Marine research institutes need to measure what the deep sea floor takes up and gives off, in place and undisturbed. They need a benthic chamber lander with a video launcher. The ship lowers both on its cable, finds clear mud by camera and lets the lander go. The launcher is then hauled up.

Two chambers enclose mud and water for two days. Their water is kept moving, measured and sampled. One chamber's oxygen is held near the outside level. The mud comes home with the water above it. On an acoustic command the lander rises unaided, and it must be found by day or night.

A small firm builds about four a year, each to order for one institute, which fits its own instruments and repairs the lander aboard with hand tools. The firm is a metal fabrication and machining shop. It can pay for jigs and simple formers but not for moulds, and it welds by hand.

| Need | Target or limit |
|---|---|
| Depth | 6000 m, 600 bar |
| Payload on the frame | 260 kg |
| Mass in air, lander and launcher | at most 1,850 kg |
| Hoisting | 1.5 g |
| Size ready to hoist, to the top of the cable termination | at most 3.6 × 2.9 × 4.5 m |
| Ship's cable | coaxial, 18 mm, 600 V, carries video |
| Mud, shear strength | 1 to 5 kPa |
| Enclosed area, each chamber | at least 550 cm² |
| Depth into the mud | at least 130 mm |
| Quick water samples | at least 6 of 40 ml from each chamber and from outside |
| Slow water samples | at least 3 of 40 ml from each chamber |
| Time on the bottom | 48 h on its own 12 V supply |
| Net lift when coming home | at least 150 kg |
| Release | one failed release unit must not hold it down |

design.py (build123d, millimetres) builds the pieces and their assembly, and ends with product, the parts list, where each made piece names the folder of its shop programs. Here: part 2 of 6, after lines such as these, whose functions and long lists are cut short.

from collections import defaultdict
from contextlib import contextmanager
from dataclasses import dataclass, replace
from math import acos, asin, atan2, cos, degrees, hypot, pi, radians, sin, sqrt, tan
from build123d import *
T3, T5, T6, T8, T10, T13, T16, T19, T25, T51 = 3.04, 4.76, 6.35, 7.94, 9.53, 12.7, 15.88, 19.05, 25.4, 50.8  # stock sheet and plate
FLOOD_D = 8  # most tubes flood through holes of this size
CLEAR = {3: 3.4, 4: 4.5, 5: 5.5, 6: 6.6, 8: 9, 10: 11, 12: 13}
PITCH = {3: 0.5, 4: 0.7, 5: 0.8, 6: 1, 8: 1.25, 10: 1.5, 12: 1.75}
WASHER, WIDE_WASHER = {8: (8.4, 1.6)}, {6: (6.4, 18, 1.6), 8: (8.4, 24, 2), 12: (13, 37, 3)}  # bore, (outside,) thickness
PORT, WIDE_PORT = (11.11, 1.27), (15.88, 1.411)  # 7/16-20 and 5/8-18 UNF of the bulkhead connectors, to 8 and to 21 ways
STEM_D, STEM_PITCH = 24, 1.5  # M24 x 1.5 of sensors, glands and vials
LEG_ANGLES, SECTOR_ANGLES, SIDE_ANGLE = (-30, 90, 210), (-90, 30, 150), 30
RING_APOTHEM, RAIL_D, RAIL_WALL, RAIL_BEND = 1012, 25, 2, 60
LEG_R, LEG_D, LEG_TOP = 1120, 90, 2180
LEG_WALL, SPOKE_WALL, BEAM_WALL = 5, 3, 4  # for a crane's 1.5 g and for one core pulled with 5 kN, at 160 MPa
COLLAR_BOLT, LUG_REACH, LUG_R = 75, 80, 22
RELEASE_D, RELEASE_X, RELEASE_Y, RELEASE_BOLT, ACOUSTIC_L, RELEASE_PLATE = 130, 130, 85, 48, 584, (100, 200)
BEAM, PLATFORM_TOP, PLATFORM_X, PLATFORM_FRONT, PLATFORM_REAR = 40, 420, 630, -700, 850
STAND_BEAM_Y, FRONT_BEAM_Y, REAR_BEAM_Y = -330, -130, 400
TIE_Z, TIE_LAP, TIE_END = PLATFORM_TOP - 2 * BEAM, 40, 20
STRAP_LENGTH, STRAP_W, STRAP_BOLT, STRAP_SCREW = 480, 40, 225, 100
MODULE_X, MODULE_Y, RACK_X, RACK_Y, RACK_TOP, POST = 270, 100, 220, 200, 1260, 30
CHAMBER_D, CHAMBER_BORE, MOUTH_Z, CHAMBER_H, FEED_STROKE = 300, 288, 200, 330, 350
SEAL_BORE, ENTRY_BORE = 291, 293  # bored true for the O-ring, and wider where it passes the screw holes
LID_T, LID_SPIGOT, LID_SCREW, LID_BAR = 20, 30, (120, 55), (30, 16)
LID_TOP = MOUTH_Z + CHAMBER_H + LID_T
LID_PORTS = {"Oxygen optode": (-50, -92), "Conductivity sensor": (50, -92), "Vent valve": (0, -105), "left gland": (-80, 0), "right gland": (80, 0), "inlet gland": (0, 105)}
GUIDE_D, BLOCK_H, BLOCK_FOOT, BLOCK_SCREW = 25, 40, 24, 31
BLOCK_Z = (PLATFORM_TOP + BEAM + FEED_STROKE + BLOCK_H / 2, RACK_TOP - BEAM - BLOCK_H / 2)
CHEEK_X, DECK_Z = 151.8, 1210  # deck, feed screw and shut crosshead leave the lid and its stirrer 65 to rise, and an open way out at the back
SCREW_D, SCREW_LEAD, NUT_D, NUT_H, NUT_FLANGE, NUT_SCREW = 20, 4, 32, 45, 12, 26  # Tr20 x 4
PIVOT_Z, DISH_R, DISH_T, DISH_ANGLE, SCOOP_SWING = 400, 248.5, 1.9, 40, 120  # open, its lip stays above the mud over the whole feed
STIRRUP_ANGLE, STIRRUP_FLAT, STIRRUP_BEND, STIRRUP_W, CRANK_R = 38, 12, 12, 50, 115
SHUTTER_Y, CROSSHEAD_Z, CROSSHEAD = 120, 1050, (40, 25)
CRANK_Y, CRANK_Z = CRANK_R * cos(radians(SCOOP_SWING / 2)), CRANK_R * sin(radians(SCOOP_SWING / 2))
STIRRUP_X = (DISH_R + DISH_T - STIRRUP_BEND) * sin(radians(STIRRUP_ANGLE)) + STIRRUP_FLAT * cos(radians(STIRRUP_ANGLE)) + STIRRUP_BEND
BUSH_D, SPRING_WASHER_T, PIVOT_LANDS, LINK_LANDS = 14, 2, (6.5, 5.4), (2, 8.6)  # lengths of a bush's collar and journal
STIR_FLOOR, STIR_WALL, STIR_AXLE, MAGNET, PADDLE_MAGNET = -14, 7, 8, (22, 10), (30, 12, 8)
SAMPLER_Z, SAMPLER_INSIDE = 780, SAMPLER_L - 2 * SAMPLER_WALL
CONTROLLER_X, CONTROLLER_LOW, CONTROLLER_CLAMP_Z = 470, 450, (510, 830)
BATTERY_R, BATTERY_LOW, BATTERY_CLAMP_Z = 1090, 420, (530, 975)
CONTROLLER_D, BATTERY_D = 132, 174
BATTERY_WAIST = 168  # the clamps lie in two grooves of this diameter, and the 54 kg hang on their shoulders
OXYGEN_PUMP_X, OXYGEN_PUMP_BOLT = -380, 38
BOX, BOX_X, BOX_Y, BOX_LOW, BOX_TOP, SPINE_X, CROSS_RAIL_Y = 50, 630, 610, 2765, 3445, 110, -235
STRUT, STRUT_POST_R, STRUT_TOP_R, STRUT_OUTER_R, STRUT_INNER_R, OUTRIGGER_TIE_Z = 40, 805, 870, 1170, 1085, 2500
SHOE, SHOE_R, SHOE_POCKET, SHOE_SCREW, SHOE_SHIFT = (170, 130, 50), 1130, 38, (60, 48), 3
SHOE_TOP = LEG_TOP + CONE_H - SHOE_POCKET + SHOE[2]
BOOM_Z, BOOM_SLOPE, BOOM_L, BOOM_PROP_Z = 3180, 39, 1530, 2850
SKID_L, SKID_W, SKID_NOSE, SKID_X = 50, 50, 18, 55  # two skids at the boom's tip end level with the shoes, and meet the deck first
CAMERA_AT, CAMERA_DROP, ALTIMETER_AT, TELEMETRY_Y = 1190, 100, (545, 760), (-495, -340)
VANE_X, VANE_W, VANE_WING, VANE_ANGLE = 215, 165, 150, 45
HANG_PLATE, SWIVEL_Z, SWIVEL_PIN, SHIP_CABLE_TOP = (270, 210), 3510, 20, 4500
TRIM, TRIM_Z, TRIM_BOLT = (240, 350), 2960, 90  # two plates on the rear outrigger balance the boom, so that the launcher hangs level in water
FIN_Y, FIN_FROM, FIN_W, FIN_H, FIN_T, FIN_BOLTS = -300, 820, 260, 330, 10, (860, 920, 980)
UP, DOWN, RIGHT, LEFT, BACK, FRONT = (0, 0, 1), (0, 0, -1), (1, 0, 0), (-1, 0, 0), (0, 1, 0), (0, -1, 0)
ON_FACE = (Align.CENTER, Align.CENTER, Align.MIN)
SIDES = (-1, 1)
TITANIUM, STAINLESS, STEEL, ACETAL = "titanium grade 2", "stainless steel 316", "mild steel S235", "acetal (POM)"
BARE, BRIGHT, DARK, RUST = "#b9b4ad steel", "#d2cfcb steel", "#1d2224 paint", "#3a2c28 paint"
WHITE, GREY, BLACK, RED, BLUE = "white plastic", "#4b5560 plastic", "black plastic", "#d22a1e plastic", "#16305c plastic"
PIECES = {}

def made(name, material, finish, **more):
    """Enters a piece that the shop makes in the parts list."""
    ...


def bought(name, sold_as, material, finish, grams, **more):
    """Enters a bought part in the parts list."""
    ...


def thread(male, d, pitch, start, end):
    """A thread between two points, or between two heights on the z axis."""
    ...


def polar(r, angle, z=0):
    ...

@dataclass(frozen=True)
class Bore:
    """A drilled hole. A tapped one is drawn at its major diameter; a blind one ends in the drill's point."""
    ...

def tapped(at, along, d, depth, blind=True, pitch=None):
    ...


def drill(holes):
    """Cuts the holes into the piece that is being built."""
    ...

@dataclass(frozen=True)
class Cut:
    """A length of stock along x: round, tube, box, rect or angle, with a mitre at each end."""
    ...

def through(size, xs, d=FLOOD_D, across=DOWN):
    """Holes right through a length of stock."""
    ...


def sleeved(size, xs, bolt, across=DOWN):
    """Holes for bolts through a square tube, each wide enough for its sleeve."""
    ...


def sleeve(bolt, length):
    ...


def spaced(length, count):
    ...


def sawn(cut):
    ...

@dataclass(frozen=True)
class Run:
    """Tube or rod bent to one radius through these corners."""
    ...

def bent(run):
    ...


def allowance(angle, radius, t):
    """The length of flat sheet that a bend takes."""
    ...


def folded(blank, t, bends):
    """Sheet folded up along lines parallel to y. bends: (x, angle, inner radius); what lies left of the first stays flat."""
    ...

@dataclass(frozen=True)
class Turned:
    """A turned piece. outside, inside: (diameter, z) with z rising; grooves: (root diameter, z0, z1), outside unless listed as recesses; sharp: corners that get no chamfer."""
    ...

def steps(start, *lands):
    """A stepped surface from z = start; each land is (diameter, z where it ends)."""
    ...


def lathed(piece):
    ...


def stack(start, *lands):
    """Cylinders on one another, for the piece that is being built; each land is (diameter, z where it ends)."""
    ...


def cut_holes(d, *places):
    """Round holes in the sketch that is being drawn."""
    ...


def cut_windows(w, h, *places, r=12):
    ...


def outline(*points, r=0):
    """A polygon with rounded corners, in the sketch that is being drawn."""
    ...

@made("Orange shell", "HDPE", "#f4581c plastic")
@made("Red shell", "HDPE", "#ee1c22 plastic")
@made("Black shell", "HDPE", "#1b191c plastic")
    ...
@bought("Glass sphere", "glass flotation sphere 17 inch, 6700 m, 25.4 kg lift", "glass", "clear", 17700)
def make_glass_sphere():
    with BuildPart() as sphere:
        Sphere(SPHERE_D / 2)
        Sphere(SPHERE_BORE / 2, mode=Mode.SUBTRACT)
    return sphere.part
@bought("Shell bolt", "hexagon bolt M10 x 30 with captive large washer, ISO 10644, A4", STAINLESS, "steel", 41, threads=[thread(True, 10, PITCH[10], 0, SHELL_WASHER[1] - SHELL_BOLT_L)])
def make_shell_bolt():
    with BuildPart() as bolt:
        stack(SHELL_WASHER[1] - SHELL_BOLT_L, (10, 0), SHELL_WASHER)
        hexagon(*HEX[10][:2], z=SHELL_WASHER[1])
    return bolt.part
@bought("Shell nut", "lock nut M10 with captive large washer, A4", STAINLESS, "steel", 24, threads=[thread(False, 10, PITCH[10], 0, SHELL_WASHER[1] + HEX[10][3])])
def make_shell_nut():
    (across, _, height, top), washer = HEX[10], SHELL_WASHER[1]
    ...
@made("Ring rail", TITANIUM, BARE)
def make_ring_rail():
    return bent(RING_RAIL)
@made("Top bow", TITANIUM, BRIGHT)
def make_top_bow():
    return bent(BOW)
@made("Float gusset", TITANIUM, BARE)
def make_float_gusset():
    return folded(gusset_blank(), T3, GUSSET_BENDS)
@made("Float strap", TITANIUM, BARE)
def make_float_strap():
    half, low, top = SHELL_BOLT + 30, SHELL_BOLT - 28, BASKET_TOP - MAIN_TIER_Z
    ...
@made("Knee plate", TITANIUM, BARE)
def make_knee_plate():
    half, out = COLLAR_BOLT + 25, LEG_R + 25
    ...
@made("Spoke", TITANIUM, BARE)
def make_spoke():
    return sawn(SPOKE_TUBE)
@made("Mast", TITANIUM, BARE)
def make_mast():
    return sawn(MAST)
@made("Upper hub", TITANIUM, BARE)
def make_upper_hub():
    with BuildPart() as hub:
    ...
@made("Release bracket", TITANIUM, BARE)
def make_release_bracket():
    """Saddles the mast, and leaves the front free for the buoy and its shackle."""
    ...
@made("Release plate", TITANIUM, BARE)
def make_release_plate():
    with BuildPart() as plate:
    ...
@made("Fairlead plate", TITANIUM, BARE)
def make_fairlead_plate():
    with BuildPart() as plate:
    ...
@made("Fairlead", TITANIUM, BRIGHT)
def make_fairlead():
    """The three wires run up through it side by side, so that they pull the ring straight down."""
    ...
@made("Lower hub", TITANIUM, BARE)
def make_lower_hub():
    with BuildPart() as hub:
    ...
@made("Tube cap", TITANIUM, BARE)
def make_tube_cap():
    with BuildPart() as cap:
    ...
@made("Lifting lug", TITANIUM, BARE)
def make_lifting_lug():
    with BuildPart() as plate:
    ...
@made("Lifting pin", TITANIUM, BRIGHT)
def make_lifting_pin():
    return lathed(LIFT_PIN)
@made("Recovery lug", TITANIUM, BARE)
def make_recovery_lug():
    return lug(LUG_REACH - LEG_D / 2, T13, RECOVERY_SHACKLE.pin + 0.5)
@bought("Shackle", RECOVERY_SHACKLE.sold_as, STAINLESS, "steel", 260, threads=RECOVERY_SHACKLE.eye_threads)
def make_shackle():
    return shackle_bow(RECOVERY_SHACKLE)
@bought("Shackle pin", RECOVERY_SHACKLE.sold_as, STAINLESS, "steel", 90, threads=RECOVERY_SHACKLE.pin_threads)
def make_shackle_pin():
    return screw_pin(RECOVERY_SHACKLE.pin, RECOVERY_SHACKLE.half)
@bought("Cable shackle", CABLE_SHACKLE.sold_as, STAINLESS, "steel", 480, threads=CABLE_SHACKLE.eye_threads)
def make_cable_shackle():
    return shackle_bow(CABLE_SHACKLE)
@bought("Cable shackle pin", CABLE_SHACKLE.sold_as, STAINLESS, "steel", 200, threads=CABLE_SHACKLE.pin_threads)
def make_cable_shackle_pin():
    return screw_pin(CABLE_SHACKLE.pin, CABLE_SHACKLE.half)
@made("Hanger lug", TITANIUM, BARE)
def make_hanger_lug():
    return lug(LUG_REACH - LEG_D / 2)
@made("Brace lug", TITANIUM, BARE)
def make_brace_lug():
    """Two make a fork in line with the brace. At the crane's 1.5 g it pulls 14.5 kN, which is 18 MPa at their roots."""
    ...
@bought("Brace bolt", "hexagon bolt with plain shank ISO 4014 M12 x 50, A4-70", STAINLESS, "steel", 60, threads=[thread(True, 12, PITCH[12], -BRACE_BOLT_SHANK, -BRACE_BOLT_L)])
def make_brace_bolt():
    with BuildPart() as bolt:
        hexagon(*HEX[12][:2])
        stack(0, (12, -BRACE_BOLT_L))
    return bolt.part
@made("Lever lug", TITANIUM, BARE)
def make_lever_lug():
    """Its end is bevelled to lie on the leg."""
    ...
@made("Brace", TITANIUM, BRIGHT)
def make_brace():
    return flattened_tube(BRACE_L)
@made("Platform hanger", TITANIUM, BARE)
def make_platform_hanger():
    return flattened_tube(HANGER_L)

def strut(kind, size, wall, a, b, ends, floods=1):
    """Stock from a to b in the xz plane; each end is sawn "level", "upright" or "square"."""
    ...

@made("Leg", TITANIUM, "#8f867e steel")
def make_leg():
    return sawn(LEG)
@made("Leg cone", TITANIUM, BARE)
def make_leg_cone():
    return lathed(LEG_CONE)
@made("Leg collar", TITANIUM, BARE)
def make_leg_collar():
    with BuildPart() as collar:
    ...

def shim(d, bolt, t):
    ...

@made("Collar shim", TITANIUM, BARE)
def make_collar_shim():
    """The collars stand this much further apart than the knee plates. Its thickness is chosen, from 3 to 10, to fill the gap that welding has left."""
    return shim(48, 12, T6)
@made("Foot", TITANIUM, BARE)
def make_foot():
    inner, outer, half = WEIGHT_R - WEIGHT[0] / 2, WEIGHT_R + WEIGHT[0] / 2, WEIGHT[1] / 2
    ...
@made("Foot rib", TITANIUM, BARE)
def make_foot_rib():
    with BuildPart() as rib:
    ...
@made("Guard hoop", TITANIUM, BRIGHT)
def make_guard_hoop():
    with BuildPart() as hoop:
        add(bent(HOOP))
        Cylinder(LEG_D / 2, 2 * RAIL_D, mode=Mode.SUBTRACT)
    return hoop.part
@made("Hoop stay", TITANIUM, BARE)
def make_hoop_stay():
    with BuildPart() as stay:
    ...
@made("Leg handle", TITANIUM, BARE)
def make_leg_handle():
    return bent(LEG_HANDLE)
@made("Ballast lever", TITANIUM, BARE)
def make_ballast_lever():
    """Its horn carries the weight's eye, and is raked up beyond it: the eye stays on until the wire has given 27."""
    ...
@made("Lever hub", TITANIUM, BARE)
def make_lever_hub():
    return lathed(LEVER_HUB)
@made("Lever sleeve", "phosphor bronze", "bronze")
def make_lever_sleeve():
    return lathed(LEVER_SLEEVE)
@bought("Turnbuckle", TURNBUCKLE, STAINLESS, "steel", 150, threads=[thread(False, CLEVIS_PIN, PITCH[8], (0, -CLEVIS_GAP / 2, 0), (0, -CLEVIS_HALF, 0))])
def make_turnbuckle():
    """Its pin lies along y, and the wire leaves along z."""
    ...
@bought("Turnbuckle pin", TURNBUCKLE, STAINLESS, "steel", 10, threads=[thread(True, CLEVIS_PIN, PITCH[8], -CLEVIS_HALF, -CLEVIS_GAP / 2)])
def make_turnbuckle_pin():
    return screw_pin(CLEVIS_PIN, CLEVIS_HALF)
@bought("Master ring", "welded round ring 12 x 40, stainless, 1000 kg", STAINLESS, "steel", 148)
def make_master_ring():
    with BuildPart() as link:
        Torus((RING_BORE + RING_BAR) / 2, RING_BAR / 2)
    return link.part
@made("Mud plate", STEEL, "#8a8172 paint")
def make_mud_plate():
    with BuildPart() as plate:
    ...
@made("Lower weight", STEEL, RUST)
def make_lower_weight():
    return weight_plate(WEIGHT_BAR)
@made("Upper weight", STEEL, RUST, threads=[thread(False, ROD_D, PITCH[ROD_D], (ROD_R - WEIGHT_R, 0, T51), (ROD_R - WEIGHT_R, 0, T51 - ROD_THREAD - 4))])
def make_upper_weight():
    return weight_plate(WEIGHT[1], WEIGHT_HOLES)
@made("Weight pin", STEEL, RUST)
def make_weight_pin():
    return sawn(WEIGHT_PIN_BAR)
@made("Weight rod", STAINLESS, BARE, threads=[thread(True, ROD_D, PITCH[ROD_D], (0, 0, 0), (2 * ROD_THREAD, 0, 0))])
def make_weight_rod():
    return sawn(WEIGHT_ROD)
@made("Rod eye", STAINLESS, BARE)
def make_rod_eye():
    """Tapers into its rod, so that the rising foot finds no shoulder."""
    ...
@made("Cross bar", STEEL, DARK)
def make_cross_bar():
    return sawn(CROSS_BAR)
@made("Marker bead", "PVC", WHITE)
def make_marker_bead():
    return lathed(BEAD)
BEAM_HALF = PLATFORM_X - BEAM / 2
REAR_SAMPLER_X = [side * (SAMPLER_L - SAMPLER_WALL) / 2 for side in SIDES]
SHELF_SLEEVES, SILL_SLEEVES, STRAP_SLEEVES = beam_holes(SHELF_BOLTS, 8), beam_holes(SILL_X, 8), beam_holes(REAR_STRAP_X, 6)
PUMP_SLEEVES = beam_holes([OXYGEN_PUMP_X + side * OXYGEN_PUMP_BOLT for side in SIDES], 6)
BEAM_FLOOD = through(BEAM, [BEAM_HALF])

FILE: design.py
SIDE_BEAM = Cut("box", BEAM, BEAM_WALL, PLATFORM_REAR - PLATFORM_FRONT + BEAM)
FRONT_BEAM = Cut("box", BEAM, 2, 2 * BEAM_HALF, holes=SHELF_SLEEVES + BEAM_FLOOD)
MIDDLE_BEAM = Cut("box", BEAM, BEAM_WALL, 2 * BEAM_HALF, holes=SILL_SLEEVES + STRAP_SLEEVES + PUMP_SLEEVES + BEAM_FLOOD)
TIE_FOOT = (Rot(0, 0, LEG_ANGLES[0]) * Pos(LEG_R, -COLLAR_BOLT)).position
TIE_SPAN = hypot(TIE_FOOT.X - PLATFORM_X, TIE_FOOT.Y - PLATFORM_FRONT)
LEG_TIE = Cut("box", BEAM, 3, TIE_LAP + TIE_SPAN + TIE_END, holes=sleeved(BEAM, [TIE_LAP + TIE_SPAN], 12))
STAND_BEAM = Cut("box", BEAM, BEAM_WALL, 2 * BEAM_HALF, holes=through(BEAM, spaced(2 * BEAM_HALF, 4)[1:3]))


@made("Side beam", TITANIUM, DARK)
def make_side_beam():
    return sawn(SIDE_BEAM)


@made("Front beam", TITANIUM, DARK)
def make_front_beam():
    return sawn(FRONT_BEAM)


@made("Stand beam", TITANIUM, DARK)
def make_stand_beam():
    return sawn(STAND_BEAM)


@made("Module beam", TITANIUM, DARK)
def make_module_beam():
    return sawn(MIDDLE_BEAM)


@made("Leg tie", TITANIUM, DARK)
def make_leg_tie():
    return sawn(LEG_TIE)


@made("Platform sleeve M6", TITANIUM, DARK)
def make_platform_sleeve_m6():
    return sawn(sleeve(6, BEAM))


@made("Platform sleeve M8", TITANIUM, DARK)
def make_platform_sleeve_m8():
    return sawn(sleeve(8, BEAM))


@made("Platform sleeve M12", TITANIUM, DARK)
def make_platform_sleeve_m12():
    return sawn(sleeve(12, BEAM))


@made("Tube sleeve M8", STAINLESS, BARE)
def make_tube_sleeve_m8():
    return sawn(sleeve(8, BEAM))


@made("Tube sleeve M10", STAINLESS, BARE)
def make_tube_sleeve_m10():
    return sawn(sleeve(10, BEAM))


@made("Rail sleeve M8", STAINLESS, BRIGHT)
def make_rail_sleeve_m8():
    return sawn(sleeve(8, BOX))


@made("Mounting strap", TITANIUM, BARE)
def make_mounting_strap():
    with BuildPart() as strap:
        with BuildSketch():
            RectangleRounded(STRAP_W, STRAP_LENGTH, 6)
            cut_holes(CLEAR[6], *[(0, side * y) for side in SIDES for y in (STRAP_BOLT, STRAP_SCREW)])
        extrude(amount=T6)
    return strap.part


# ---------------------------------------------------------------- split clamps for everything round
CLAMP_GAP = 2


@dataclass(frozen=True)
class Clamp:
    """A saddle and its cap: seats (x, diameter) in the face at y = 0, screws along y across the gap; mounts: bolts that hold the saddle from behind, through its backing."""
    span: tuple
    depth: float
    t: float
    seats: tuple
    bolts: tuple
    mounts: tuple = ()
    backing: float = 0
    bolt: int = 8
    washer: float = 0  # under the heads of the cap's screws

    @property
    def grip(self):
        return self.washer + self.depth + CLAMP_GAP / 2

    def screw_length(self, grip):
        """The shortest stock length that engages two diameters in the plastic."""
        return next(length for length in (*range(20, 70, 5), *range(70, 130, 10)) if length >= grip + 2 * self.bolt)

    def tap(self, x, y, way, grip):
        return tapped((x, y, 0), way, self.bolt, self.screw_length(grip) - grip + 2)

    @property
    def cap_holes(self):
        return tuple(Bore((x, self.depth, 0), FRONT, CLEAR[self.bolt], self.depth) for x in self.bolts)

    @property
    def saddle_holes(self):
        return (*[self.tap(x, CLAMP_GAP / 2, BACK, self.grip) for x in self.bolts], *[self.tap(x, self.depth, FRONT, self.backing) for x in self.mounts])


def clamp_half(clamp, holes):
    with BuildPart() as half:
        with BuildSketch():
            outline((clamp.span[0], CLAMP_GAP / 2), (clamp.span[1], CLAMP_GAP / 2), (clamp.span[1], clamp.depth), (clamp.span[0], clamp.depth), r=3)
            for x, d in clamp.seats:
                cut_holes(d, (x, 0))
        extrude(amount=clamp.t / 2, both=True)
        drill(holes)
    return half.part


CONTROLLER_CLAMP = Clamp((-90, 90), 80, 25, ((0, CONTROLLER_D),), (-78, 78), (-78, 78), T6)
BATTERY_CLAMP = Clamp((-115, 115), 101, 30, ((0, BATTERY_WAIST),), (-100, 100), (-100, 100), T6, washer=WIDE_WASHER[8][2])
TELEMETRY_CLAMP = Clamp((-165, 165), 70, 40, tuple((y - sum(TELEMETRY_Y) / 2, 114) for y in TELEMETRY_Y), (-150, 0, 150), (-150, 150), BOX)
CAMERA_CLAMP = Clamp((-260, 260), 65, 50, ((-195, 80), (0, 100), (195, 80)), (-247, -SPINE_X, SPINE_X, 247), (-SPINE_X, SPINE_X), STRUT)
ALTIMETER_CLAMP = Clamp((-64, 80), 59, 25, ((0, 80),), (-52, 60), (60,), STRUT)
BOW_CLAMP = Clamp((-105, 105), 36, 50, ((-62, 48), (0, RAIL_D), (62, 48)), (-95, -25, 25, 95), bolt=6)
ARM_CLAMP = Clamp((-270, 270), 60, 30, ((-215, 60), (0, LEG_D), (215, 60)), (-257, -110, 110, 257))
LOGGER_CLAMP = Clamp((-68, 125), 56, 25, ((0, LEG_D), (85, 40)), (-56, 55, 115), bolt=6)
PUMP_CLAMP = Clamp((-50, 50), 45, 25, ((0, 51),), (-OXYGEN_PUMP_BOLT, OXYGEN_PUMP_BOLT), (-OXYGEN_PUMP_BOLT, OXYGEN_PUMP_BOLT), BEAM, 6)


@made("Controller saddle", ACETAL, WHITE)
def make_controller_saddle():
    return clamp_half(CONTROLLER_CLAMP, CONTROLLER_CLAMP.saddle_holes)


@made("Controller clamp", ACETAL, WHITE)
def make_controller_clamp():
    return clamp_half(CONTROLLER_CLAMP, CONTROLLER_CLAMP.cap_holes)


@made("Battery saddle", ACETAL, WHITE)
def make_battery_saddle():
    return clamp_half(BATTERY_CLAMP, BATTERY_CLAMP.saddle_holes)


@made("Battery clamp", ACETAL, WHITE)
def make_battery_clamp():
    return clamp_half(BATTERY_CLAMP, BATTERY_CLAMP.cap_holes)


@made("Telemetry saddle", ACETAL, BLUE)
def make_telemetry_saddle():
    return clamp_half(TELEMETRY_CLAMP, TELEMETRY_CLAMP.saddle_holes)


@made("Telemetry clamp", ACETAL, BLUE)
def make_telemetry_clamp():
    return clamp_half(TELEMETRY_CLAMP, TELEMETRY_CLAMP.cap_holes)


@made("Camera saddle", ACETAL, WHITE)
def make_camera_saddle():
    return clamp_half(CAMERA_CLAMP, CAMERA_CLAMP.saddle_holes)


@made("Camera clamp", ACETAL, WHITE)
def make_camera_clamp():
    return clamp_half(CAMERA_CLAMP, CAMERA_CLAMP.cap_holes)


@made("Altimeter saddle", ACETAL, WHITE)
def make_altimeter_saddle():
    return clamp_half(ALTIMETER_CLAMP, ALTIMETER_CLAMP.saddle_holes)


@made("Altimeter clamp", ACETAL, WHITE)
def make_altimeter_clamp():
    return clamp_half(ALTIMETER_CLAMP, ALTIMETER_CLAMP.cap_holes)


@made("Bow saddle", ACETAL, WHITE)
def make_bow_saddle():
    return clamp_half(BOW_CLAMP, BOW_CLAMP.saddle_holes)


@made("Bow clamp", ACETAL, WHITE)
def make_bow_clamp():
    return clamp_half(BOW_CLAMP, BOW_CLAMP.cap_holes)


@made("Arm saddle", ACETAL, WHITE)
def make_arm_saddle():
    return clamp_half(ARM_CLAMP, ARM_CLAMP.saddle_holes)


@made("Arm clamp", ACETAL, WHITE)
def make_arm_clamp():
    return clamp_half(ARM_CLAMP, ARM_CLAMP.cap_holes)


@made("Logger saddle", ACETAL, WHITE)
def make_logger_saddle():
    return clamp_half(LOGGER_CLAMP, LOGGER_CLAMP.saddle_holes)


@made("Logger clamp", ACETAL, WHITE)
def make_logger_clamp():
    return clamp_half(LOGGER_CLAMP, LOGGER_CLAMP.cap_holes)


@made("Pump saddle", ACETAL, WHITE)
def make_pump_saddle():
    return clamp_half(PUMP_CLAMP, PUMP_CLAMP.saddle_holes)


@made("Pump clamp", ACETAL, WHITE)
def make_pump_clamp():
    return clamp_half(PUMP_CLAMP, PUMP_CLAMP.cap_holes)


def stand_plate(clamp, low, levels, window_x=0):
    """An upright plate from z = low with bolt holes for a clamp at each level."""
    top = levels[-1] + 25
    with BuildPart() as plate:
        with BuildSketch():
            outline((clamp.span[0], low), (clamp.span[1], low), (clamp.span[1], top), (clamp.span[0], top), r=4)
            cut_holes(CLEAR[clamp.bolt], *[(x, z) for x in clamp.mounts for z in levels])
            cut_windows(100, levels[1] - levels[0] - 70, (window_x, sum(levels) / 2))
        extrude(amount=T6)
    return plate.part


@made("Controller stand", TITANIUM, DARK)
def make_controller_stand():
    return stand_plate(CONTROLLER_CLAMP, PLATFORM_TOP - BEAM + 6, CONTROLLER_CLAMP_Z)


@made("Battery stand", TITANIUM, BARE)
def make_battery_stand():
    return stand_plate(BATTERY_CLAMP, BATTERY_CLAMP_Z[0] - 25, BATTERY_CLAMP_Z, -30)


# ---------------------------------------------------------------- launcher, TIG welded
def launcher_tube(length, floods, size=BOX, across=FRONT, more=()):
    return Cut("box", size, 2, length, holes=through(size, spaced(length, floods), across=across) + more)


BOX_H = BOX_TOP - BOX_LOW
SPINE_RAIL_L = 2 * BOX_Y - BOX
TELEMETRY_MID = sum(TELEMETRY_Y) / 2
CORNER_POST = launcher_tube(BOX_H, 4)
MIDDLE_POST = launcher_tube(BOX_H - 2 * BOX, 3)
WIDE_RAIL = launcher_tube(2 * BOX_X - BOX, 6)
TELEMETRY_SLEEVES = sleeved(BOX, [SPINE_RAIL_L / 2 + TELEMETRY_MID + y for y in TELEMETRY_CLAMP.mounts], 8)
LONG_RAIL = launcher_tube(SPINE_RAIL_L, 6, more=TELEMETRY_SLEEVES)
CROSS_RAIL = launcher_tube(BOX_X - SPINE_X - BOX, 2)
STRUT_LOW = SHOE_TOP + T6
OUTER_ENDS = ((STRUT_OUTER_R, 0, STRUT_LOW), (STRUT_TOP_R, 0, BOX_TOP))
INNER_ENDS = ((STRUT_INNER_R, 0, STRUT_LOW), (STRUT_POST_R, 0, BOX_LOW - T6))
OUTER_STRUT = strut("box", STRUT, 2, *OUTER_ENDS, ("level", "level"), 2)
INNER_STRUT = strut("box", STRUT, 2, *INNER_ENDS, ("level", "level"), 2)
TRIM_HOLES = tuple(Bore((0, side * TRIM_BOLT, T25), DOWN, CLEAR[10], T25) for side in SIDES)
TRIM_SLEEVES = sleeved(STRUT, [TRIM_Z - BOX_LOW + side * TRIM_BOLT for side in SIDES], 10)
OUTRIGGER_POST = launcher_tube(BOX_H, 2, STRUT, DOWN, TRIM_SLEEVES)
GUARD_LOOP = Run(RAIL_D, RAIL_WALL, 50, ((390, -STRUT / 2, 0), (390, -STRUT / 2 - 55, 0), (50, -STRUT / 2 - 270, 0), (50, -STRUT / 2, 0)), (Bore((250, -STRUT / 2 - 143.5, RAIL_D / 2), DOWN, FLOOD_D - 2, RAIL_D),))
TIE_R = STRUT_INNER_R + (STRUT_POST_R - STRUT_INNER_R) * (OUTRIGGER_TIE_Z - STRUT_LOW) / (BOX_LOW - T6 - STRUT_LOW)
TIE_CORNER = (Rot(0, 0, LEG_ANGLES[0]) * Pos(TIE_R, -STRUT / 2, OUTRIGGER_TIE_Z)).position
OUTRIGGER_TIE = Cut("tube", 18, 2, 2 * TIE_CORNER.X, (60, -60), through(18, [TIE_CORNER.X], FLOOD_D - 2))
BOOM_RAIL = Cut("box", STRUT, 2, BOOM_L, (-BOOM_SLOPE, 0), sleeved(STRUT, ALTIMETER_AT, 8, FRONT))
CAMERA_POST = Cut("box", STRUT, 2, CAMERA_DROP + 25, (0, BOOM_SLOPE), sleeved(STRUT, [25], 8, FRONT))
RUNG_L = 2 * SPINE_X - STRUT
SKID_SLEEVES = sleeved(STRUT, [RUNG_L / 2 + side * SKID_X for side in SIDES], 8)
RUNG = Cut("box", STRUT, 2, RUNG_L, holes=SKID_SLEEVES + through(STRUT, [RUNG_L / 2]))  # welded shut at both ends, it floods through the hole between the skids
SKID_HOLES = (tapped((0, 0, 0), RIGHT, 8, 22),)
BOOM_PROP_L = (BOOM_Z - BOOM_PROP_Z - STRUT / 2 / cos(radians(BOOM_SLOPE))) / tan(radians(BOOM_SLOPE))
BOOM_PROP = Cut("box", STRUT, 2, BOOM_PROP_L, (0, BOOM_SLOPE - 90), through(STRUT, [BOOM_PROP_L / 2]))
FIN_ARM_FROM = BOX_X + BOX / 2
FIN_ARM = Cut("box", STRUT, 2, FIN_BOLTS[-1] + 30 - FIN_ARM_FROM, holes=sleeved(STRUT, [x - FIN_ARM_FROM for x in FIN_BOLTS], 8, FRONT))
VANE_BENDS = [(VANE_W, VANE_ANGLE, T3)]
SHOE_HOLES = tuple(tapped((i * SHOE_SCREW[0], k * SHOE_SCREW[1], 0), DOWN, 8, 21) for i, k in ((-1, -1), (1, 1)))


@made("Corner post", STAINLESS, BRIGHT)
def make_corner_post():
    return sawn(CORNER_POST)


@made("Middle post", STAINLESS, BRIGHT)
def make_middle_post():
    return sawn(MIDDLE_POST)


@made("Wide rail", STAINLESS, BRIGHT)
def make_wide_rail():
    return sawn(WIDE_RAIL)


@made("Long rail", STAINLESS, BRIGHT)
def make_long_rail():
    return sawn(LONG_RAIL)


@made("Cross rail", STAINLESS, BRIGHT)
def make_cross_rail():
    return sawn(CROSS_RAIL)


@made("Outrigger post", STAINLESS, BARE)
def make_outrigger_post():
    return sawn(OUTRIGGER_POST)


@made("Outer strut", STAINLESS, BARE)
def make_outer_strut():
    return sawn(OUTER_STRUT)


@made("Inner strut", STAINLESS, BARE)
def make_inner_strut():
    return sawn(INNER_STRUT)


@made("Guard loop", STAINLESS, BRIGHT)
def make_guard_loop():
    return bent(GUARD_LOOP)


@made("Outrigger tie", STAINLESS, BRIGHT)
def make_outrigger_tie():
    return sawn(OUTRIGGER_TIE)


def outrigger_plate(start):
    with BuildPart() as plate:
        with BuildSketch():
            outline((start, -32), (STRUT_TOP_R + 32, -32), (STRUT_TOP_R + 32, 32), (start, 32), r=6)
        extrude(amount=T6)
    return plate.part


@made("Side outrigger plate", STAINLESS, BARE)
def make_side_outrigger_plate():
    return outrigger_plate(BOX_X / cos(radians(LEG_ANGLES[0])) - 15)


@made("Rear outrigger plate", STAINLESS, BRIGHT)
def make_rear_outrigger_plate():
    return outrigger_plate(BOX_Y - 15)


@made("Shoe plate", STAINLESS, BRIGHT)
def make_shoe_plate():
    with BuildPart() as plate:
        with BuildSketch():
            RectangleRounded(*SHOE[:2], 8)
            cut_holes(8 + 2 * SHOE_SHIFT, *[hole.at[:2] for hole in SHOE_HOLES])  # each shoe is set to its leg before it is screwed tight
        extrude(amount=T6)
    return plate.part


@made("Shoe", ACETAL, WHITE)
def make_shoe():
    with BuildPart() as shoe:
        with BuildSketch():
            RectangleRounded(*SHOE[:2], 8)
        extrude(amount=-SHOE[2])
        with Locations((LEG_R - SHOE_R, 0, -SHOE[2])):
            Cylinder(LEG_D / 2 + 2, SHOE_POCKET, align=ON_FACE, mode=Mode.SUBTRACT)  # sits over the top of a leg
        drill(SHOE_HOLES)
    return shoe.part


@made("Hang plate", STAINLESS, BARE)
def make_hang_plate():
    with BuildPart() as plate:
        with BuildSketch():
            RectangleRounded(HANG_PLATE[0] - 20, HANG_PLATE[1], 10)
            cut_holes(CLEAR[12], *[(0, side * RELEASE_BOLT) for side in SIDES])
        extrude(amount=T13)
    return plate.part


@made("Release shim", STAINLESS, BARE)
def make_release_shim():
    """Its thickness is chosen so that the hook shuts under the lifting pin when all three shoes are seated."""
    with BuildPart() as shim:
        with BuildSketch():
            Circle(RELEASE_D / 2)
            cut_holes(CLEAR[12], *[(0, side * RELEASE_BOLT) for side in SIDES])
        extrude(amount=T3)
    return shim.part


@made("Cable eye", STAINLESS, BARE)
def make_cable_eye():
    height = SWIVEL_Z - BOX_TOP - T13
    with BuildPart() as eye:
        with BuildSketch():
            Circle(32)
            outline((-100, -height), (100, -height), (100, 12 - height), (20, 25), (-20, 25), (-100, 12 - height))
            cut_holes(SWIVEL_PIN + 1, (0, 0))
        extrude(amount=T19)
    return eye.part


@made("Trim weight", STEEL, "#b9b4ad paint")
def make_trim_weight():
    with BuildPart() as plate:
        with BuildSketch():
            RectangleRounded(*TRIM, 15)
        extrude(amount=T25)
        drill(TRIM_HOLES)
    return plate.part


def vane_blank():
    half = BOX_H / 2 - 15
    with BuildSketch() as blank:
        outline((0, -half), (VANE_W + VANE_WING, -half), (VANE_W + VANE_WING, half), (0, half), r=5)
    return blank.sketch


@made("Vane", STAINLESS, "#e58c74 paint")
def make_vane():
    return folded(vane_blank(), T3, VANE_BENDS)


@made("Boom rail", STAINLESS, BRIGHT)
def make_boom_rail():
    return sawn(BOOM_RAIL)


@made("Boom rung", STAINLESS, BRIGHT)
def make_boom_rung():
    return sawn(RUNG)


@made("Boom skid", ACETAL, WHITE)
def make_boom_skid():
    with BuildPart() as skid:
        with BuildSketch() as side:
            Rectangle(SKID_L, STRUT, align=(Align.MIN, Align.CENTER))
            fillet(side.vertices().group_by(Axis.X)[-1], SKID_NOSE)
        extrude(amount=SKID_W / 2, both=True)
        drill(SKID_HOLES)
    return skid.part


@made("Boom prop", STAINLESS, BARE)
def make_boom_prop():
    return sawn(BOOM_PROP)


@made("Camera post", STAINLESS, BARE)
def make_camera_post():
    return sawn(CAMERA_POST)


@made("Fin arm", STAINLESS, BARE)
def make_fin_arm():
    return sawn(FIN_ARM)


@made("Fin", ACETAL, WHITE)
def make_fin():
    with BuildPart() as fin:
        with BuildSketch() as face:
            Rectangle(FIN_W, FIN_H, align=(Align.MIN, Align.MAX))
            fillet(face.vertices().sort_by_distance((FIN_W, -FIN_H, 0))[0], FIN_W - 40)
            fillet([v for v in face.vertices() if v.X == 0 or v.Y == 0], 25)
            cut_holes(CLEAR[8], *[(x - FIN_FROM, -60) for x in FIN_BOLTS])
        extrude(amount=FIN_T)
    return fin.part


# ---------------------------------------------------------------- deep-sea drives, in two sizes
@dataclass(frozen=True)
class Drive:
    """The flange stands on z = 0 and the shaft points down. The can screws over the nose, outside two O-rings."""
    name: str
    can_d: float
    can_bore: float
    can_top: float
    lid: float  # the can's closed end
    flange: tuple  # diameter, thickness
    mount: tuple  # bolt circle, thread, count
    boss: tuple  # pilot diameter, height
    land: tuple  # O-ring bore, z where it ends
    cord: float
    thread: tuple  # diameter, pitch
    top: float  # of the nose
    plate: float
    bearing: tuple  # bore, outside, width over all
    seal: tuple  # shaft, outside, width
    reach: float  # of the shaft below the flange
    pin: tuple  # cross pin in the shaft: diameter, z
    dowel: tuple  # diameter, radius
    motor: tuple  # diameter, length of gearbox, length in all
    motor_shaft: tuple  # diameter, length
    motor_face: tuple  # pilot, bolt circle, thread, count
    motor_pin: tuple  # through the motor's shaft: diameter, length
    collar: float = 0  # of the shaft, between two tapered roller bearings; without it, a shoulder and a circlip hold one double-row bearing

    @property
    def seat(self):
        return self.flange[1] + 4

    @property
    def face(self):
        return self.top + self.plate

    @property
    def pin_z(self):
        return self.top - 7

    @property
    def groove_z(self):
        return [self.flange[1] + 3 + k * 2.5 * self.cord for k in range(2)]

    @property
    def groove_w(self):
        return 4 if self.cord == 3 else 2.65

    @property
    def core(self):
        return self.thread[0] - 1.5 * self.thread[1]

    @property
    def mounts(self):
        return [polar(self.mount[0] / 2, 45 + 360 * k / self.mount[2]) for k in range(self.mount[2])]

    @property
    def motor_screws(self):
        return [polar(self.motor_face[1] / 2, 45 + 360 * k / self.motor_face[3]) for k in range(self.motor_face[3])]


CIRCLIPS = {8: (7.6, 0.8, 1.5, 3.2, 0.24), 10: (9.6, 1, 1.8, 3.3, 0.43)}  # DIN 471: groove, thickness, back, lug, grams
TAPER_T, TAPER_CONE, TAPER_CUP, TAPER_RACE, TAPER_RIBS, SHAFT_COLLAR = 11.75, 11, 10, (27.1, 31.8), (20.3, 24.8), 4  # 30202, ISO 355: widths T, B and C; diameters of the cup's raceway and the cone's ribs
LARGE = Drive("Large", 84, 46, 234, 18, (110, 14), (95, 6, 4), (40, 4), (58, 36), 3, (56, 2), 58, 6, (15, 35, 2 * TAPER_T + SHAFT_COLLAR), (12, 20, 6), 34, (5, -22), (3, 22.5), (42, 62, 126), (10, 22),
              (25, 35, 4, 4), (4, 14), SHAFT_COLLAR)
SMALL = Drive("Small", 54, 29.5, 170, 14, (72, 8), (62, 4, 2), (24, 5), (37, 24), 2, (36, 1.5), 38, 5, (10, 26, 12), (8, 15, 5), 31, (3, -26.5), (2, 14.9), (28, 42, 84), (6, 18), (14, 21, 3, 2), (2, 10))
BACK_UP, ENCODER_H = 2, 9  # the PEEK ring behind a shaft seal; the Hall sensor on a motor's tail
LEAD_HOLE, LEAD_FLANGE, LEAD_SCREW, LEAD_PLUG = 16, (42, 24, 6), 16, 18  # the connector is screwed on without turning, after the motor's plug has come up through its hole


def can(d):
    mouth, relief = d.flange[1], d.top - 2
    return Turned(steps(mouth, (d.can_d, d.can_top)),
                  steps(mouth, (d.land[0], d.land[1] + d.thread[1]), (d.thread[0], d.face), (d.can_bore, d.can_top - d.lid), (0, d.can_top)),
                  recesses=((d.thread[0] + 1, relief, d.face),), threads=(thread(False, *d.thread, d.land[1] + d.thread[1], relief),),
                  holes=(Bore((0, 0, d.can_top), DOWN, LEAD_HOLE, d.lid, sink=LEAD_HOLE + 1.5, reamed=True), *[tapped((side * LEAD_SCREW, 0, d.can_top), DOWN, 4, 7.5) for side in SIDES]), edge=0.8)


def nose(d, below=None, inside=None):
    start, heel = d.land[1] + 2 * d.thread[1], (d.seal[0] + 0.2, d.seal[2] + BACK_UP - d.boss[1])
    outside = (below or steps(-d.boss[1], (d.boss[0], 0))) + steps(0, (d.flange[0], d.flange[1]), (d.land[0] - 0.08, d.land[1]), (d.thread[0], d.top))
    inside = inside or steps(-d.boss[1], (d.seal[1], heel[1]), (heel[0], d.flange[1] - 2), (d.bearing[1] - 5, d.seat), (d.bearing[1], d.top))
    grooves = (*[(d.land[0] - 1.6 * d.cord, z, z + d.groove_w) for z in d.groove_z], (d.core, d.land[1], start))
    holes = (*[Bore((x, y, d.flange[1]), DOWN, CLEAR[d.mount[1]], d.flange[1]) for x, y, _ in d.mounts], Bore((d.dowel[1], 0, d.top), DOWN, d.dowel[0], 6, blind=True, reamed=True))
    return Turned(outside, inside, grooves, threads=(thread(True, *d.thread, d.top, start),), holes=holes, sharp=(heel,))


def motor_plate(d):
    size = d.motor_face[2]
    holes = [Bore((x, y, d.top), UP, CLEAR[size], d.plate, sink=2.24 * size + 0.3) for x, y, _ in d.motor_screws]
    return Turned(steps(d.top, (d.core + 0.2, d.face)), steps(d.top, (d.motor_face[0] + 0.1, d.face)), holes=(*holes, Bore((d.dowel[1], 0, d.top), UP, d.dowel[0] + 0.2, d.plate)), edge=0.3)


def bearing_spacer(d):
    low = d.seat + d.bearing[2]
    return Turned(steps(low, (d.bearing[1] - 0.2, d.top)), steps(low, (d.bearing[1] - 4.5, d.top)), holes=(Bore((0, d.bearing[1] / 2, d.pin_z), FRONT, d.motor_pin[0] + 1.5, d.bearing[1]),), edge=0.3)


def motor_socket(d):
    """The bore that takes the motor's shaft, and the hole for the pin through both."""
    floor = d.face - d.motor_shaft[1] - 1
    return steps(floor, (d.motor_shaft[0], d.top - 2)), Bore((0, d.bearing[0] / 2, d.pin_z), FRONT, d.motor_pin[0], d.bearing[0], reamed=True)


def output_shaft(d):
    (socket, pin_hole), bore, end = motor_socket(d), d.bearing[0], d.seat + d.bearing[2]
    if d.collar:  # k6 under both cones, with a lead-in above them
        seats, grooves = steps(d.flange[1], (bore + 0.01, d.seat + TAPER_T), (bore + 5, end - TAPER_T), (bore + 0.01, end)) + steps(end + 2, (bore - 0.2, d.top - 2)), ()
    else:
        groove, t, *_ = CIRCLIPS[bore]
        seats, grooves = steps(d.flange[1], (bore + 4, d.seat), (bore, d.top - 2)), ((groove, end, end + t + 0.1),)
    return Turned(steps(-d.reach, (d.seal[0] - 0.02, d.flange[1])) + seats, steps(-d.reach, (0, socket[0][1])) + socket,
                  grooves, holes=(pin_hole, Bore((d.seal[0] / 2, 0, d.pin[1]), LEFT, d.pin[0], d.seal[0], reamed=True)), edge=0.4)


STIR_BOSS, STIR_RING_Z = 44, LID_TOP - 8
STIR_LOW = STIR_FLOOR - STIR_WALL
PADDLE_TOP, PADDLE_H = STIR_LOW - 1, 22
STIR_SHOULDER = PADDLE_TOP - PADDLE_MAGNET[2] + 0.2  # takes the magnets' pull close to the axis
STIR_CLIP = PADDLE_TOP - PADDLE_H - 0.2
STIRRER_NOSE = nose(SMALL, steps(STIR_CLIP - 5, (STIR_AXLE, STIR_SHOULDER), (PADDLE_MAGNET[1] - 0.6, STIR_LOW), (STIR_BOSS - 0.1, 0)), steps(STIR_CLIP - 5, (0, STIR_FLOOR), (SMALL.bearing[1], SMALL.top)))

STIRRER_NOSE = replace(STIRRER_NOSE, grooves=(*STIRRER_NOSE.grooves, (CIRCLIPS[STIR_AXLE][0], STIR_CLIP - 0.9, STIR_CLIP)))
MAGNET_CARRIER = Turned(steps(STIR_FLOOR + 1, (MAGNET[0] + 3, STIR_FLOOR + 15), (SMALL.bearing[0], SMALL.top - 2)),
                        steps(STIR_FLOOR + 1, (MAGNET[0] + 0.1, STIR_FLOOR + 1 + MAGNET[1]), (0, motor_socket(SMALL)[0][0][1])) + motor_socket(SMALL)[0],
                        holes=(motor_socket(SMALL)[1],), edge=0.3)
PADDLE_ARM_Z, PADDLE_ARM, PADDLE_THREAD, PADDLE_R = PADDLE_TOP - 15, Cut("round", 6, 0, 75), 12, 25
PADDLE_SET_Z = PADDLE_TOP - PADDLE_MAGNET[2] / 2
PADDLE_HUB = Turned(steps(PADDLE_TOP - PADDLE_H, (2 * PADDLE_R, PADDLE_TOP)), steps(PADDLE_TOP - PADDLE_H, (STIR_AXLE + 0.3, PADDLE_TOP - PADDLE_MAGNET[2]), (PADDLE_MAGNET[0], PADDLE_TOP)),
                    holes=(*[tapped(polar(PADDLE_R, 180 * k, PADDLE_ARM_Z), polar(-1, 180 * k), PADDLE_ARM.size, PADDLE_THREAD + 1.5) for k in range(2)],
                           tapped((0, PADDLE_R, PADDLE_SET_Z), FRONT, 4, PADDLE_R - PADDLE_MAGNET[0] / 2 + 0.5, False)))


@made("Large drive can", TITANIUM, BARE, threads=can(LARGE).threads)
def make_large_drive_can():
    return lathed(can(LARGE))


@made("Small drive can", TITANIUM, BRIGHT, threads=can(SMALL).threads)
def make_small_drive_can():
    return lathed(can(SMALL))


@made("Large drive nose", TITANIUM, BARE, threads=nose(LARGE).threads)
def make_large_drive_nose():
    return lathed(nose(LARGE))


@made("Small drive nose", TITANIUM, BARE, threads=nose(SMALL).threads)
def make_small_drive_nose():
    return lathed(nose(SMALL))


@made("Large motor plate", "aluminium 7075-T6", "aluminium")
def make_large_motor_plate():
    return lathed(motor_plate(LARGE))


@made("Small motor plate", "aluminium 6061-T6", "aluminium")
def make_small_motor_plate():
    return lathed(motor_plate(SMALL))


@made("Large bearing spacer", STAINLESS, BARE)
def make_large_bearing_spacer():
    """Bears on the back of the upper cup, and is lapped to leave the shaft under 0.05 of end play."""
    return lathed(bearing_spacer(LARGE))


@made("Small bearing spacer", STAINLESS, BARE)
def make_small_bearing_spacer():
    return lathed(bearing_spacer(SMALL))


@made("Large output shaft", STAINLESS, BRIGHT)
def make_large_output_shaft():
    return lathed(output_shaft(LARGE))


@made("Small output shaft", STAINLESS, BRIGHT)
def make_small_output_shaft():
    return lathed(output_shaft(SMALL))


@made("Stirrer nose", TITANIUM, BARE, threads=STIRRER_NOSE.threads)
def make_stirrer_nose():
    return lathed(STIRRER_NOSE)


@made("Magnet carrier", STAINLESS, BARE)
def make_magnet_carrier():
    return lathed(MAGNET_CARRIER)


@made("Paddle hub", ACETAL, WHITE, threads=[thread(False, 6, 1, polar(PADDLE_R, a, PADDLE_ARM_Z), polar(PADDLE_R - PADDLE_THREAD - 1.5, a, PADDLE_ARM_Z)) for a in (0, 180)])
def make_paddle_hub():
    return lathed(PADDLE_HUB)


@made("Paddle arm", TITANIUM, BARE, threads=[thread(True, 6, 1, (0, 0, 0), (PADDLE_THREAD + 1, 0, 0))])
def make_paddle_arm():
    return sawn(PADDLE_ARM)


def ring(bore, outside, low, top):
    with BuildPart() as part:
        stack(low, (outside, top))
        with Locations((0, 0, low)):
            Cylinder(bore / 2, top - low, align=ON_FACE, mode=Mode.SUBTRACT)
    return part.part


def make_gear_motor(d):
    """Brushed motor with its planetary gearbox and Hall sensor, standing on the motor plate."""
    size, gearbox, length = d.motor
    with BuildPart() as motor:
        stack(d.face - 2, (d.motor_face[0], d.face), (size, d.face + gearbox - 0.5), (size - 1.5, d.face + gearbox), (size - 0.3, d.face + length), (size - 3, d.face + length + ENCODER_H))
        with Locations((0, 0, d.face - 2)):
            Cylinder(d.motor_shaft[0] / 2 + 0.1, 10, align=ON_FACE, mode=Mode.SUBTRACT)
        with Locations(*[(x, y, d.face) for x, y, _ in d.motor_screws]):
            Cylinder(d.motor_face[2] / 2, 8, align=ON_FACE, mode=Mode.SUBTRACT)
    return motor.part


def make_motor_shaft(d):
    size, length = d.motor_shaft
    with BuildPart() as shaft:
        stack(d.face - length, (size - 0.02, d.face + 8))
        drill([Bore((0, size / 2, d.pin_z), FRONT, d.motor_pin[0] + 0.5, size)])  # wider than its pin, so all thrust goes to the bearing
    return shaft.part


def make_bearing_ring(d, inner):
    bore, outside, width = d.bearing
    split_at = bore + 0.4 * (outside - bore)
    inside, out = (bore, split_at) if inner else (split_at + 0.2, outside)
    return lathed(Turned(steps(d.seat, (out, d.seat + width)), steps(d.seat, (inside, d.seat + width)), edge=0.3))


def make_taper_cup():
    """Its back lies on z = 0."""
    return lathed(Turned(steps(0, (LARGE.bearing[1], TAPER_CUP)), tuple(zip(TAPER_RACE, (0, TAPER_CUP))), edge=0.5))


def make_taper_cone():
    """With the room that its rollers and cage fill."""
    front, flare = TAPER_T - TAPER_CONE, (TAPER_RACE[1] - TAPER_RACE[0]) / TAPER_CUP
    rollers = [(TAPER_RACE[0] - 0.1 + flare * z, z) for z in (front + 0.75, TAPER_CUP - 0.5)]
    outside = steps(front, (TAPER_RIBS[0], rollers[0][1])) + tuple(rollers) + steps(rollers[1][1], (TAPER_RIBS[1], TAPER_T))
    return lathed(Turned(outside, steps(front, (LARGE.bearing[0], TAPER_T)), edge=0.3))


def make_shaft_seal(d):
    """Spring-loaded PTFE cup, open toward the sea."""
    shaft, outside, width = d.seal
    with BuildPart() as seal:
        add(ring(shaft - 0.02, outside + 0.08, -d.boss[1], width - d.boss[1]))
        add(ring(shaft + 2, outside - 2, -d.boss[1], width / 2 - d.boss[1]), mode=Mode.SUBTRACT)
    return seal.part


def make_back_up_ring(d):
    """Closes the gap behind the seal's heel."""
    shaft, outside, width = d.seal
    return ring(shaft + 0.02, outside - 0.02, width - d.boss[1], width + BACK_UP - d.boss[1])


def make_circlip(shaft):
    groove, t, back, lug, _ = CIRCLIPS[shaft]
    with BuildPart() as clip:
        with BuildSketch():
            with Locations((0, 0.2 * back)):
                Circle(groove / 2 + 0.8 * back)
            Rectangle(0.75 * groove, groove, align=(Align.CENTER, Align.MAX))
            Circle(groove / 2 + lug, mode=Mode.INTERSECT)
            Circle(groove / 2 - 0.04, mode=Mode.SUBTRACT)  # it springs shut on the floor of its groove
            Rectangle(groove / 4, groove, align=(Align.CENTER, Align.MAX), mode=Mode.SUBTRACT)
        extrude(amount=t)
    return clip.part


def circlip_entry(shaft, material):
    groove, t, *_, grams = CIRCLIPS[shaft]
    return {"bought": f"shaft circlip DIN 471 {shaft} x {t}, groove {groove} x {t + 0.1:.2g}", "material": material, "finish": "steel", "grams": grams, "flexible": True}


def make_o_ring(bore, cord):
    with BuildPart() as seal:
        Torus((bore + cord) / 2, cord / 2)
    return seal.part


def enter_drive_parts(d, motor, grams, bearing):
    holes = [thread(False, d.motor_face[2], PITCH[d.motor_face[2]], (x, y, d.face), (x, y, d.face + 8)) for x, y, _ in d.motor_screws]
    PIECES[f"{d.name} gear motor"] = {"bought": motor, "material": "steel", "finish": "zinc steel", "grams": grams[0], "threads": holes}
    PIECES[f"{d.name} motor shaft"] = {"bought": motor, "material": "steel C45", "finish": "steel", "grams": grams[1]}
    for which, mass in zip(("inner", "outer"), grams[2:]):
        PIECES[f"{d.name} bearing {which} ring"] = {"bought": bearing, "material": "bearing steel 100Cr6", "finish": "steel", "grams": mass}
    seal = "spring-energised PTFE rotary shaft seal {} x {} x {} with PEEK back-up ring, 700 bar".format(*d.seal)
    PIECES[f"{d.name} shaft seal"] = {"bought": seal, "material": "PTFE", "finish": BLACK, "grams": 2}
    PIECES[f"{d.name} back-up ring"] = {"bought": seal, "material": "PEEK", "finish": "#b8a888 plastic", "grams": 0.5}


enter_drive_parts(LARGE, "planetary gear motor 42 mm, 12 V, 756:1, 7 rpm, 13 N m, 2 A, cross-drilled shaft, Hall sensor, lead with keyed plug", (735, 18, 34, 16),
                  "taper roller bearing 30202, 15 x 35 x 11.75")
enter_drive_parts(SMALL, "planetary gear motor 28 mm, 12 V, 720:1, 6 rpm, 1.5 N m, 0.3 A, cross-drilled shaft, Hall sensor, lead with keyed plug", (218, 6, 9, 17),
                  "double-row angular contact ball bearing 3000, 10 x 26 x 12")
PIECES["Small circlip"] = circlip_entry(SMALL.bearing[0], "spring steel")
PIECES["Paddle circlip"] = circlip_entry(STIR_AXLE, "stainless spring steel 301")


@bought("Drive magnet", "neodymium disc magnet 22 x 10, magnetised across", "neodymium", "nickel", 28)
def make_drive_magnet():
    with BuildPart() as magnet:
        stack(STIR_FLOOR + 1, (MAGNET[0], STIR_FLOOR + 1 + MAGNET[1]))
    return magnet.part


@bought("Paddle magnet", "neodymium ring magnet 30 x 12 x 8, magnetised across, plastic coated", "neodymium", BLACK, 34)
def make_paddle_magnet():
    return ring(PADDLE_MAGNET[1], PADDLE_MAGNET[0] + 0.08, PADDLE_TOP - PADDLE_MAGNET[2], PADDLE_TOP)


CONNECTOR_H, CONNECTOR_STEM, SLEEVE = 52, 20, "#a82420 plastic"


def bulkhead(port, across, sleeve):
    with BuildPart() as connector:
        hexagon(across, 7)
        stack(-CONNECTOR_STEM, (port[0], 0), (sleeve - 6.5, 12), (sleeve, 38), (sleeve - 7, 46), (10, CONNECTOR_H))
    return connector.part


@bought("Arming plug", "underwater bulkhead connector 7/16-20 UNF, 5 ways, with shorting plug, 600 bar, 10 A", "titanium and rubber", RED, 60, threads=[thread(True, *PORT, 0, -CONNECTOR_STEM)])
@bought("Connector", "underwater bulkhead connector 7/16-20 UNF, to 8 ways, with its O-ring, mated plug and locking sleeve, 600 bar, 10 A", "titanium and rubber", SLEEVE, 60,
        threads=[thread(True, *PORT, 0, -CONNECTOR_STEM)])
def make_connector():
    return bulkhead(PORT, 19, 22)


@bought("Wide connector", "underwater bulkhead connector 5/8-18 UNF, 21 ways, with its O-ring, mated plug and locking sleeve, 600 bar, 5 A", "titanium and rubber", SLEEVE, 130,
        threads=[thread(True, *WIDE_PORT, 0, -CONNECTOR_STEM)])
def make_wide_connector():
    return bulkhead(WIDE_PORT, 25, 35)


@bought("Drive connector", "underwater flange connector, 5 ways, with its O-ring, inner socket, mated plug and locking sleeve, 600 bar, 10 A", "titanium and rubber", SLEEVE, 65)
def make_drive_connector():
    with BuildPart() as connector:
        with BuildSketch():
            SlotOverall(*LEAD_FLANGE[:2])
            cut_holes(CLEAR[4], *[(side * LEAD_SCREW, 0) for side in SIDES])
        extrude(amount=LEAD_FLANGE[2])
        stack(-LEAD_PLUG, (11, -10), (LEAD_HOLE - 0.06, 0), (15.5, 12), (22, 38), (15, 46), (10, CONNECTOR_H))
    return connector.part


# ---------------------------------------------------------------- chamber module
RACK_LOW, RAIL_LOW = PLATFORM_TOP + BEAM, RACK_TOP - BEAM
SILL_FROM, SILL_TO = FRONT_BEAM_Y - MODULE_Y - BEAM / 2, REAR_BEAM_Y - MODULE_Y + BEAM / 2
SILL_BOLTS = (FRONT_BEAM_Y - MODULE_Y, REAR_BEAM_Y - MODULE_Y)
SILL = Cut("box", BEAM, 2, SILL_TO - SILL_FROM, holes=sleeved(BEAM, [y - SILL_FROM for y in SILL_BOLTS], 8) + sleeved(BEAM, [-SILL_FROM], 10))
RACK_RAIL = Cut("box", BEAM, 2, 2 * RACK_Y, holes=sleeved(BEAM, [RACK_Y], 10))
STRAP_Z = [SAMPLER_Z + x for x in REAR_SAMPLER_X]
POST_HOLES = sorted({z - RACK_LOW for z in STRAP_Z} | {RAIL_LOW - z for z in STRAP_Z})
RACK_POST = Cut("angle", POST, 3, RAIL_LOW - RACK_LOW, holes=tuple(hole for x in POST_HOLES for hole in (Bore((x, POST / 2, 0), UP, CLEAR[6], 3), Bore((x, 0, POST / 2), BACK, CLEAR[6], 3))))
GUIDE_LOW = RACK_LOW + T5
GUIDE_ROD = Cut("round", GUIDE_D, 0, RAIL_LOW - GUIDE_LOW, holes=(tapped((0, 0, 0), RIGHT, 10, 24), tapped((RAIL_LOW - GUIDE_LOW, 0, 0), LEFT, 10, 24)))
CHEEK_OUT = CHEEK_X + T10
CROSSHEAD_HALF = STIRRUP_X + T5
CROSSHEAD_BAR = Cut("rect", *CROSSHEAD, 2 * CROSSHEAD_HALF, holes=(
    Bore((CROSSHEAD_HALF, 0, CROSSHEAD[1] / 2), DOWN, SCREW_D + 2, CROSSHEAD[1]), *[tapped((CROSSHEAD_HALF + side * NUT_SCREW, 0, CROSSHEAD[1] / 2), DOWN, 6, CROSSHEAD[1], False) for side in SIDES],
    tapped((0, 0, 0), RIGHT, 8, 12), tapped((2 * CROSSHEAD_HALF, 0, 0), LEFT, 8, 12)))
CHAMBER_TOP, TUBE_SCREW_ANGLES = MOUTH_Z + CHAMBER_H, (45, 135, 225, 315)
LID_LOW, LID_RING_Z, LID_STEP = CHAMBER_TOP - LID_SPIGOT, CHAMBER_TOP - LID_SPIGOT + 5, CHAMBER_TOP - 15
CHAMBER = Turned(((CHAMBER_BORE + 2, MOUTH_Z), (CHAMBER_D, MOUTH_Z + 14), (CHAMBER_D, CHAMBER_TOP)),
                 steps(MOUTH_Z, (CHAMBER_BORE, LID_LOW - 2), (SEAL_BORE, LID_STEP - 3)) + steps(LID_STEP, (ENTRY_BORE, CHAMBER_TOP)),
                 holes=tuple(Bore(polar(CHAMBER_D / 2, a, CHAMBER_TOP - 11), polar(-1, a), CLEAR[6], 8) for a in TUBE_SCREW_ANGLES), edge=0.8)
LID = Turned(steps(LID_LOW, (SEAL_BORE - 0.3, LID_STEP + 0.5), (ENTRY_BORE - 0.3, CHAMBER_TOP), (CHAMBER_D, LID_TOP)), steps(LID_LOW, (CHAMBER_BORE - 44, CHAMBER_TOP + 1), (STIR_BOSS, LID_TOP)),
             grooves=((SEAL_BORE - 6.4, LID_RING_Z, LID_RING_Z + 5),), recesses=((STIR_BOSS + 3.1, STIR_RING_Z - 1.4, STIR_RING_Z + 1.4),),
             holes=(*[tapped(polar(ENTRY_BORE / 2, a, CHAMBER_TOP - 11), polar(-1, a), 6, 18) for a in TUBE_SCREW_ANGLES],
                    *[tapped((i * LID_SCREW[0], k * LID_SCREW[1], LID_TOP), DOWN, 6, 15.5) for i in SIDES for k in SIDES],
                    *[tapped((x, y, LID_TOP), DOWN, SMALL.mount[1], 10) for x, y, _ in SMALL.mounts],
                    *[tapped((x, y, LID_TOP), DOWN, STEM_D, LID_T, False, STEM_PITCH) for x, y in LID_PORTS.values()]), edge=1)
CHEEK_HOLES = (tapped((0, PIVOT_Z, T10), DOWN, 8, T10, False), *[tapped((side * BLOCK_SCREW, z, T10), DOWN, 8, T10, False) for z in BLOCK_Z for side in SIDES])
LID_BAR_Z = LID_TOP + LID_BAR[1] / 2
LID_BAR_CUT = Cut("rect", *LID_BAR, 2 * CHEEK_X, holes=(*[Bore((CHEEK_X + side * LID_SCREW[0], 0, LID_BAR[1] / 2), DOWN, CLEAR[6] + 0.4, LID_BAR[1]) for side in SIDES],
                                                      tapped((0, 0, 0), RIGHT, 8, 18), tapped((2 * CHEEK_X, 0, 0), LEFT, 8, 18)))
BLOCK_REACH = RACK_X - CHEEK_OUT
BLOCK_HOLES = tuple(Bore((BLOCK_FOOT - BLOCK_REACH, side * BLOCK_SCREW, 0), LEFT, CLEAR[8], BLOCK_FOOT) for side in SIDES)
BRIDGE_HOLES = (*[tapped((x, y, T16), DOWN, LARGE.mount[1], T16, False) for x, y, _ in LARGE.mounts], *[Bore((side * RACK_X, 0, T16), DOWN, CLEAR[10], T16) for side in SIDES])
CAGE_REAR, DECK_TOP = SHUTTER_Y + LARGE.flange[0] / 2, DECK_Z + T13
DECK_HOLES = (*[tapped((x, SHUTTER_Y + y, T13), DOWN, LARGE.mount[1], T13, False) for x, y, _ in LARGE.mounts], *[tapped((side * NUT_SCREW, 0, T13), DOWN, 6, T13, False) for side in SIDES])
PIVOT_BUSH, LINK_BUSH = (Turned(steps(0, (22, lands[0]), (BUSH_D - 0.25, sum(lands))), steps(0, (8.5, sum(lands))), edge=0.3) for lands in (PIVOT_LANDS, LINK_LANDS))
STIRRUP_R = DISH_R + DISH_T
STIRRUP_ARC = allowance(2 * STIRRUP_ANGLE, STIRRUP_R, T5)
STIRRUP_KNEE = allowance(90 - STIRRUP_ANGLE, STIRRUP_BEND, T5)
STIRRUP_LEG = (STIRRUP_R - STIRRUP_BEND) * cos(radians(STIRRUP_ANGLE)) - STIRRUP_FLAT * sin(radians(STIRRUP_ANGLE))  # from the pivot to the bend
STIRRUP_PIVOT = STIRRUP_ARC / 2 + STIRRUP_FLAT + STIRRUP_KNEE + STIRRUP_LEG
STIRRUP_BENDS = [(-STIRRUP_ARC / 2 - STIRRUP_FLAT - STIRRUP_KNEE / 2, 90 - STIRRUP_ANGLE, STIRRUP_BEND), (0, 2 * STIRRUP_ANGLE, STIRRUP_R),
                 (STIRRUP_ARC / 2 + STIRRUP_FLAT + STIRRUP_KNEE / 2, 90 - STIRRUP_ANGLE, STIRRUP_BEND)]
STIRRUP_HOLES = tuple(Bore((CRANK_Z - STIRRUP_PIVOT, CRANK_Y, z), way, 8.2, T5) for z, way in ((0, UP), (2 * CROSSHEAD_HALF, DOWN)))


@made("Rack sill", STAINLESS, BARE)
def make_rack_sill():
    return sawn(SILL)


@made("Rack rail", STAINLESS, BARE)
def make_rack_rail():
    return sawn(RACK_RAIL)


@made("Rack post", STAINLESS, BARE)
def make_rack_post():
    return sawn(RACK_POST)


@made("Guide rod", STAINLESS, BRIGHT)
def make_guide_rod():
    return sawn(GUIDE_ROD)


@made("Rod shim", STAINLESS, BARE)
def make_rod_shim():
    """The guide rod is this much shorter than the welded rack's opening. Its thickness is chosen, from 2 to 8, to fill the gap."""
    return shim(GUIDE_D - 1, 10, T5)


@made("Rack bridge", STAINLESS, BARE)
def make_rack_bridge():
    end = RACK_X + BEAM / 2
    with BuildPart() as bridge:
        with BuildSketch():
            outline((-end, -30), (-60, -70), (60, -70), (end, -30), (end, 30), (60, 70), (-60, 70), (-end, 30), r=10)
            cut_holes(LARGE.boss[0] + 0.4, (0, 0))
        extrude(amount=T16)
        drill(BRIDGE_HOLES)
    return bridge.part
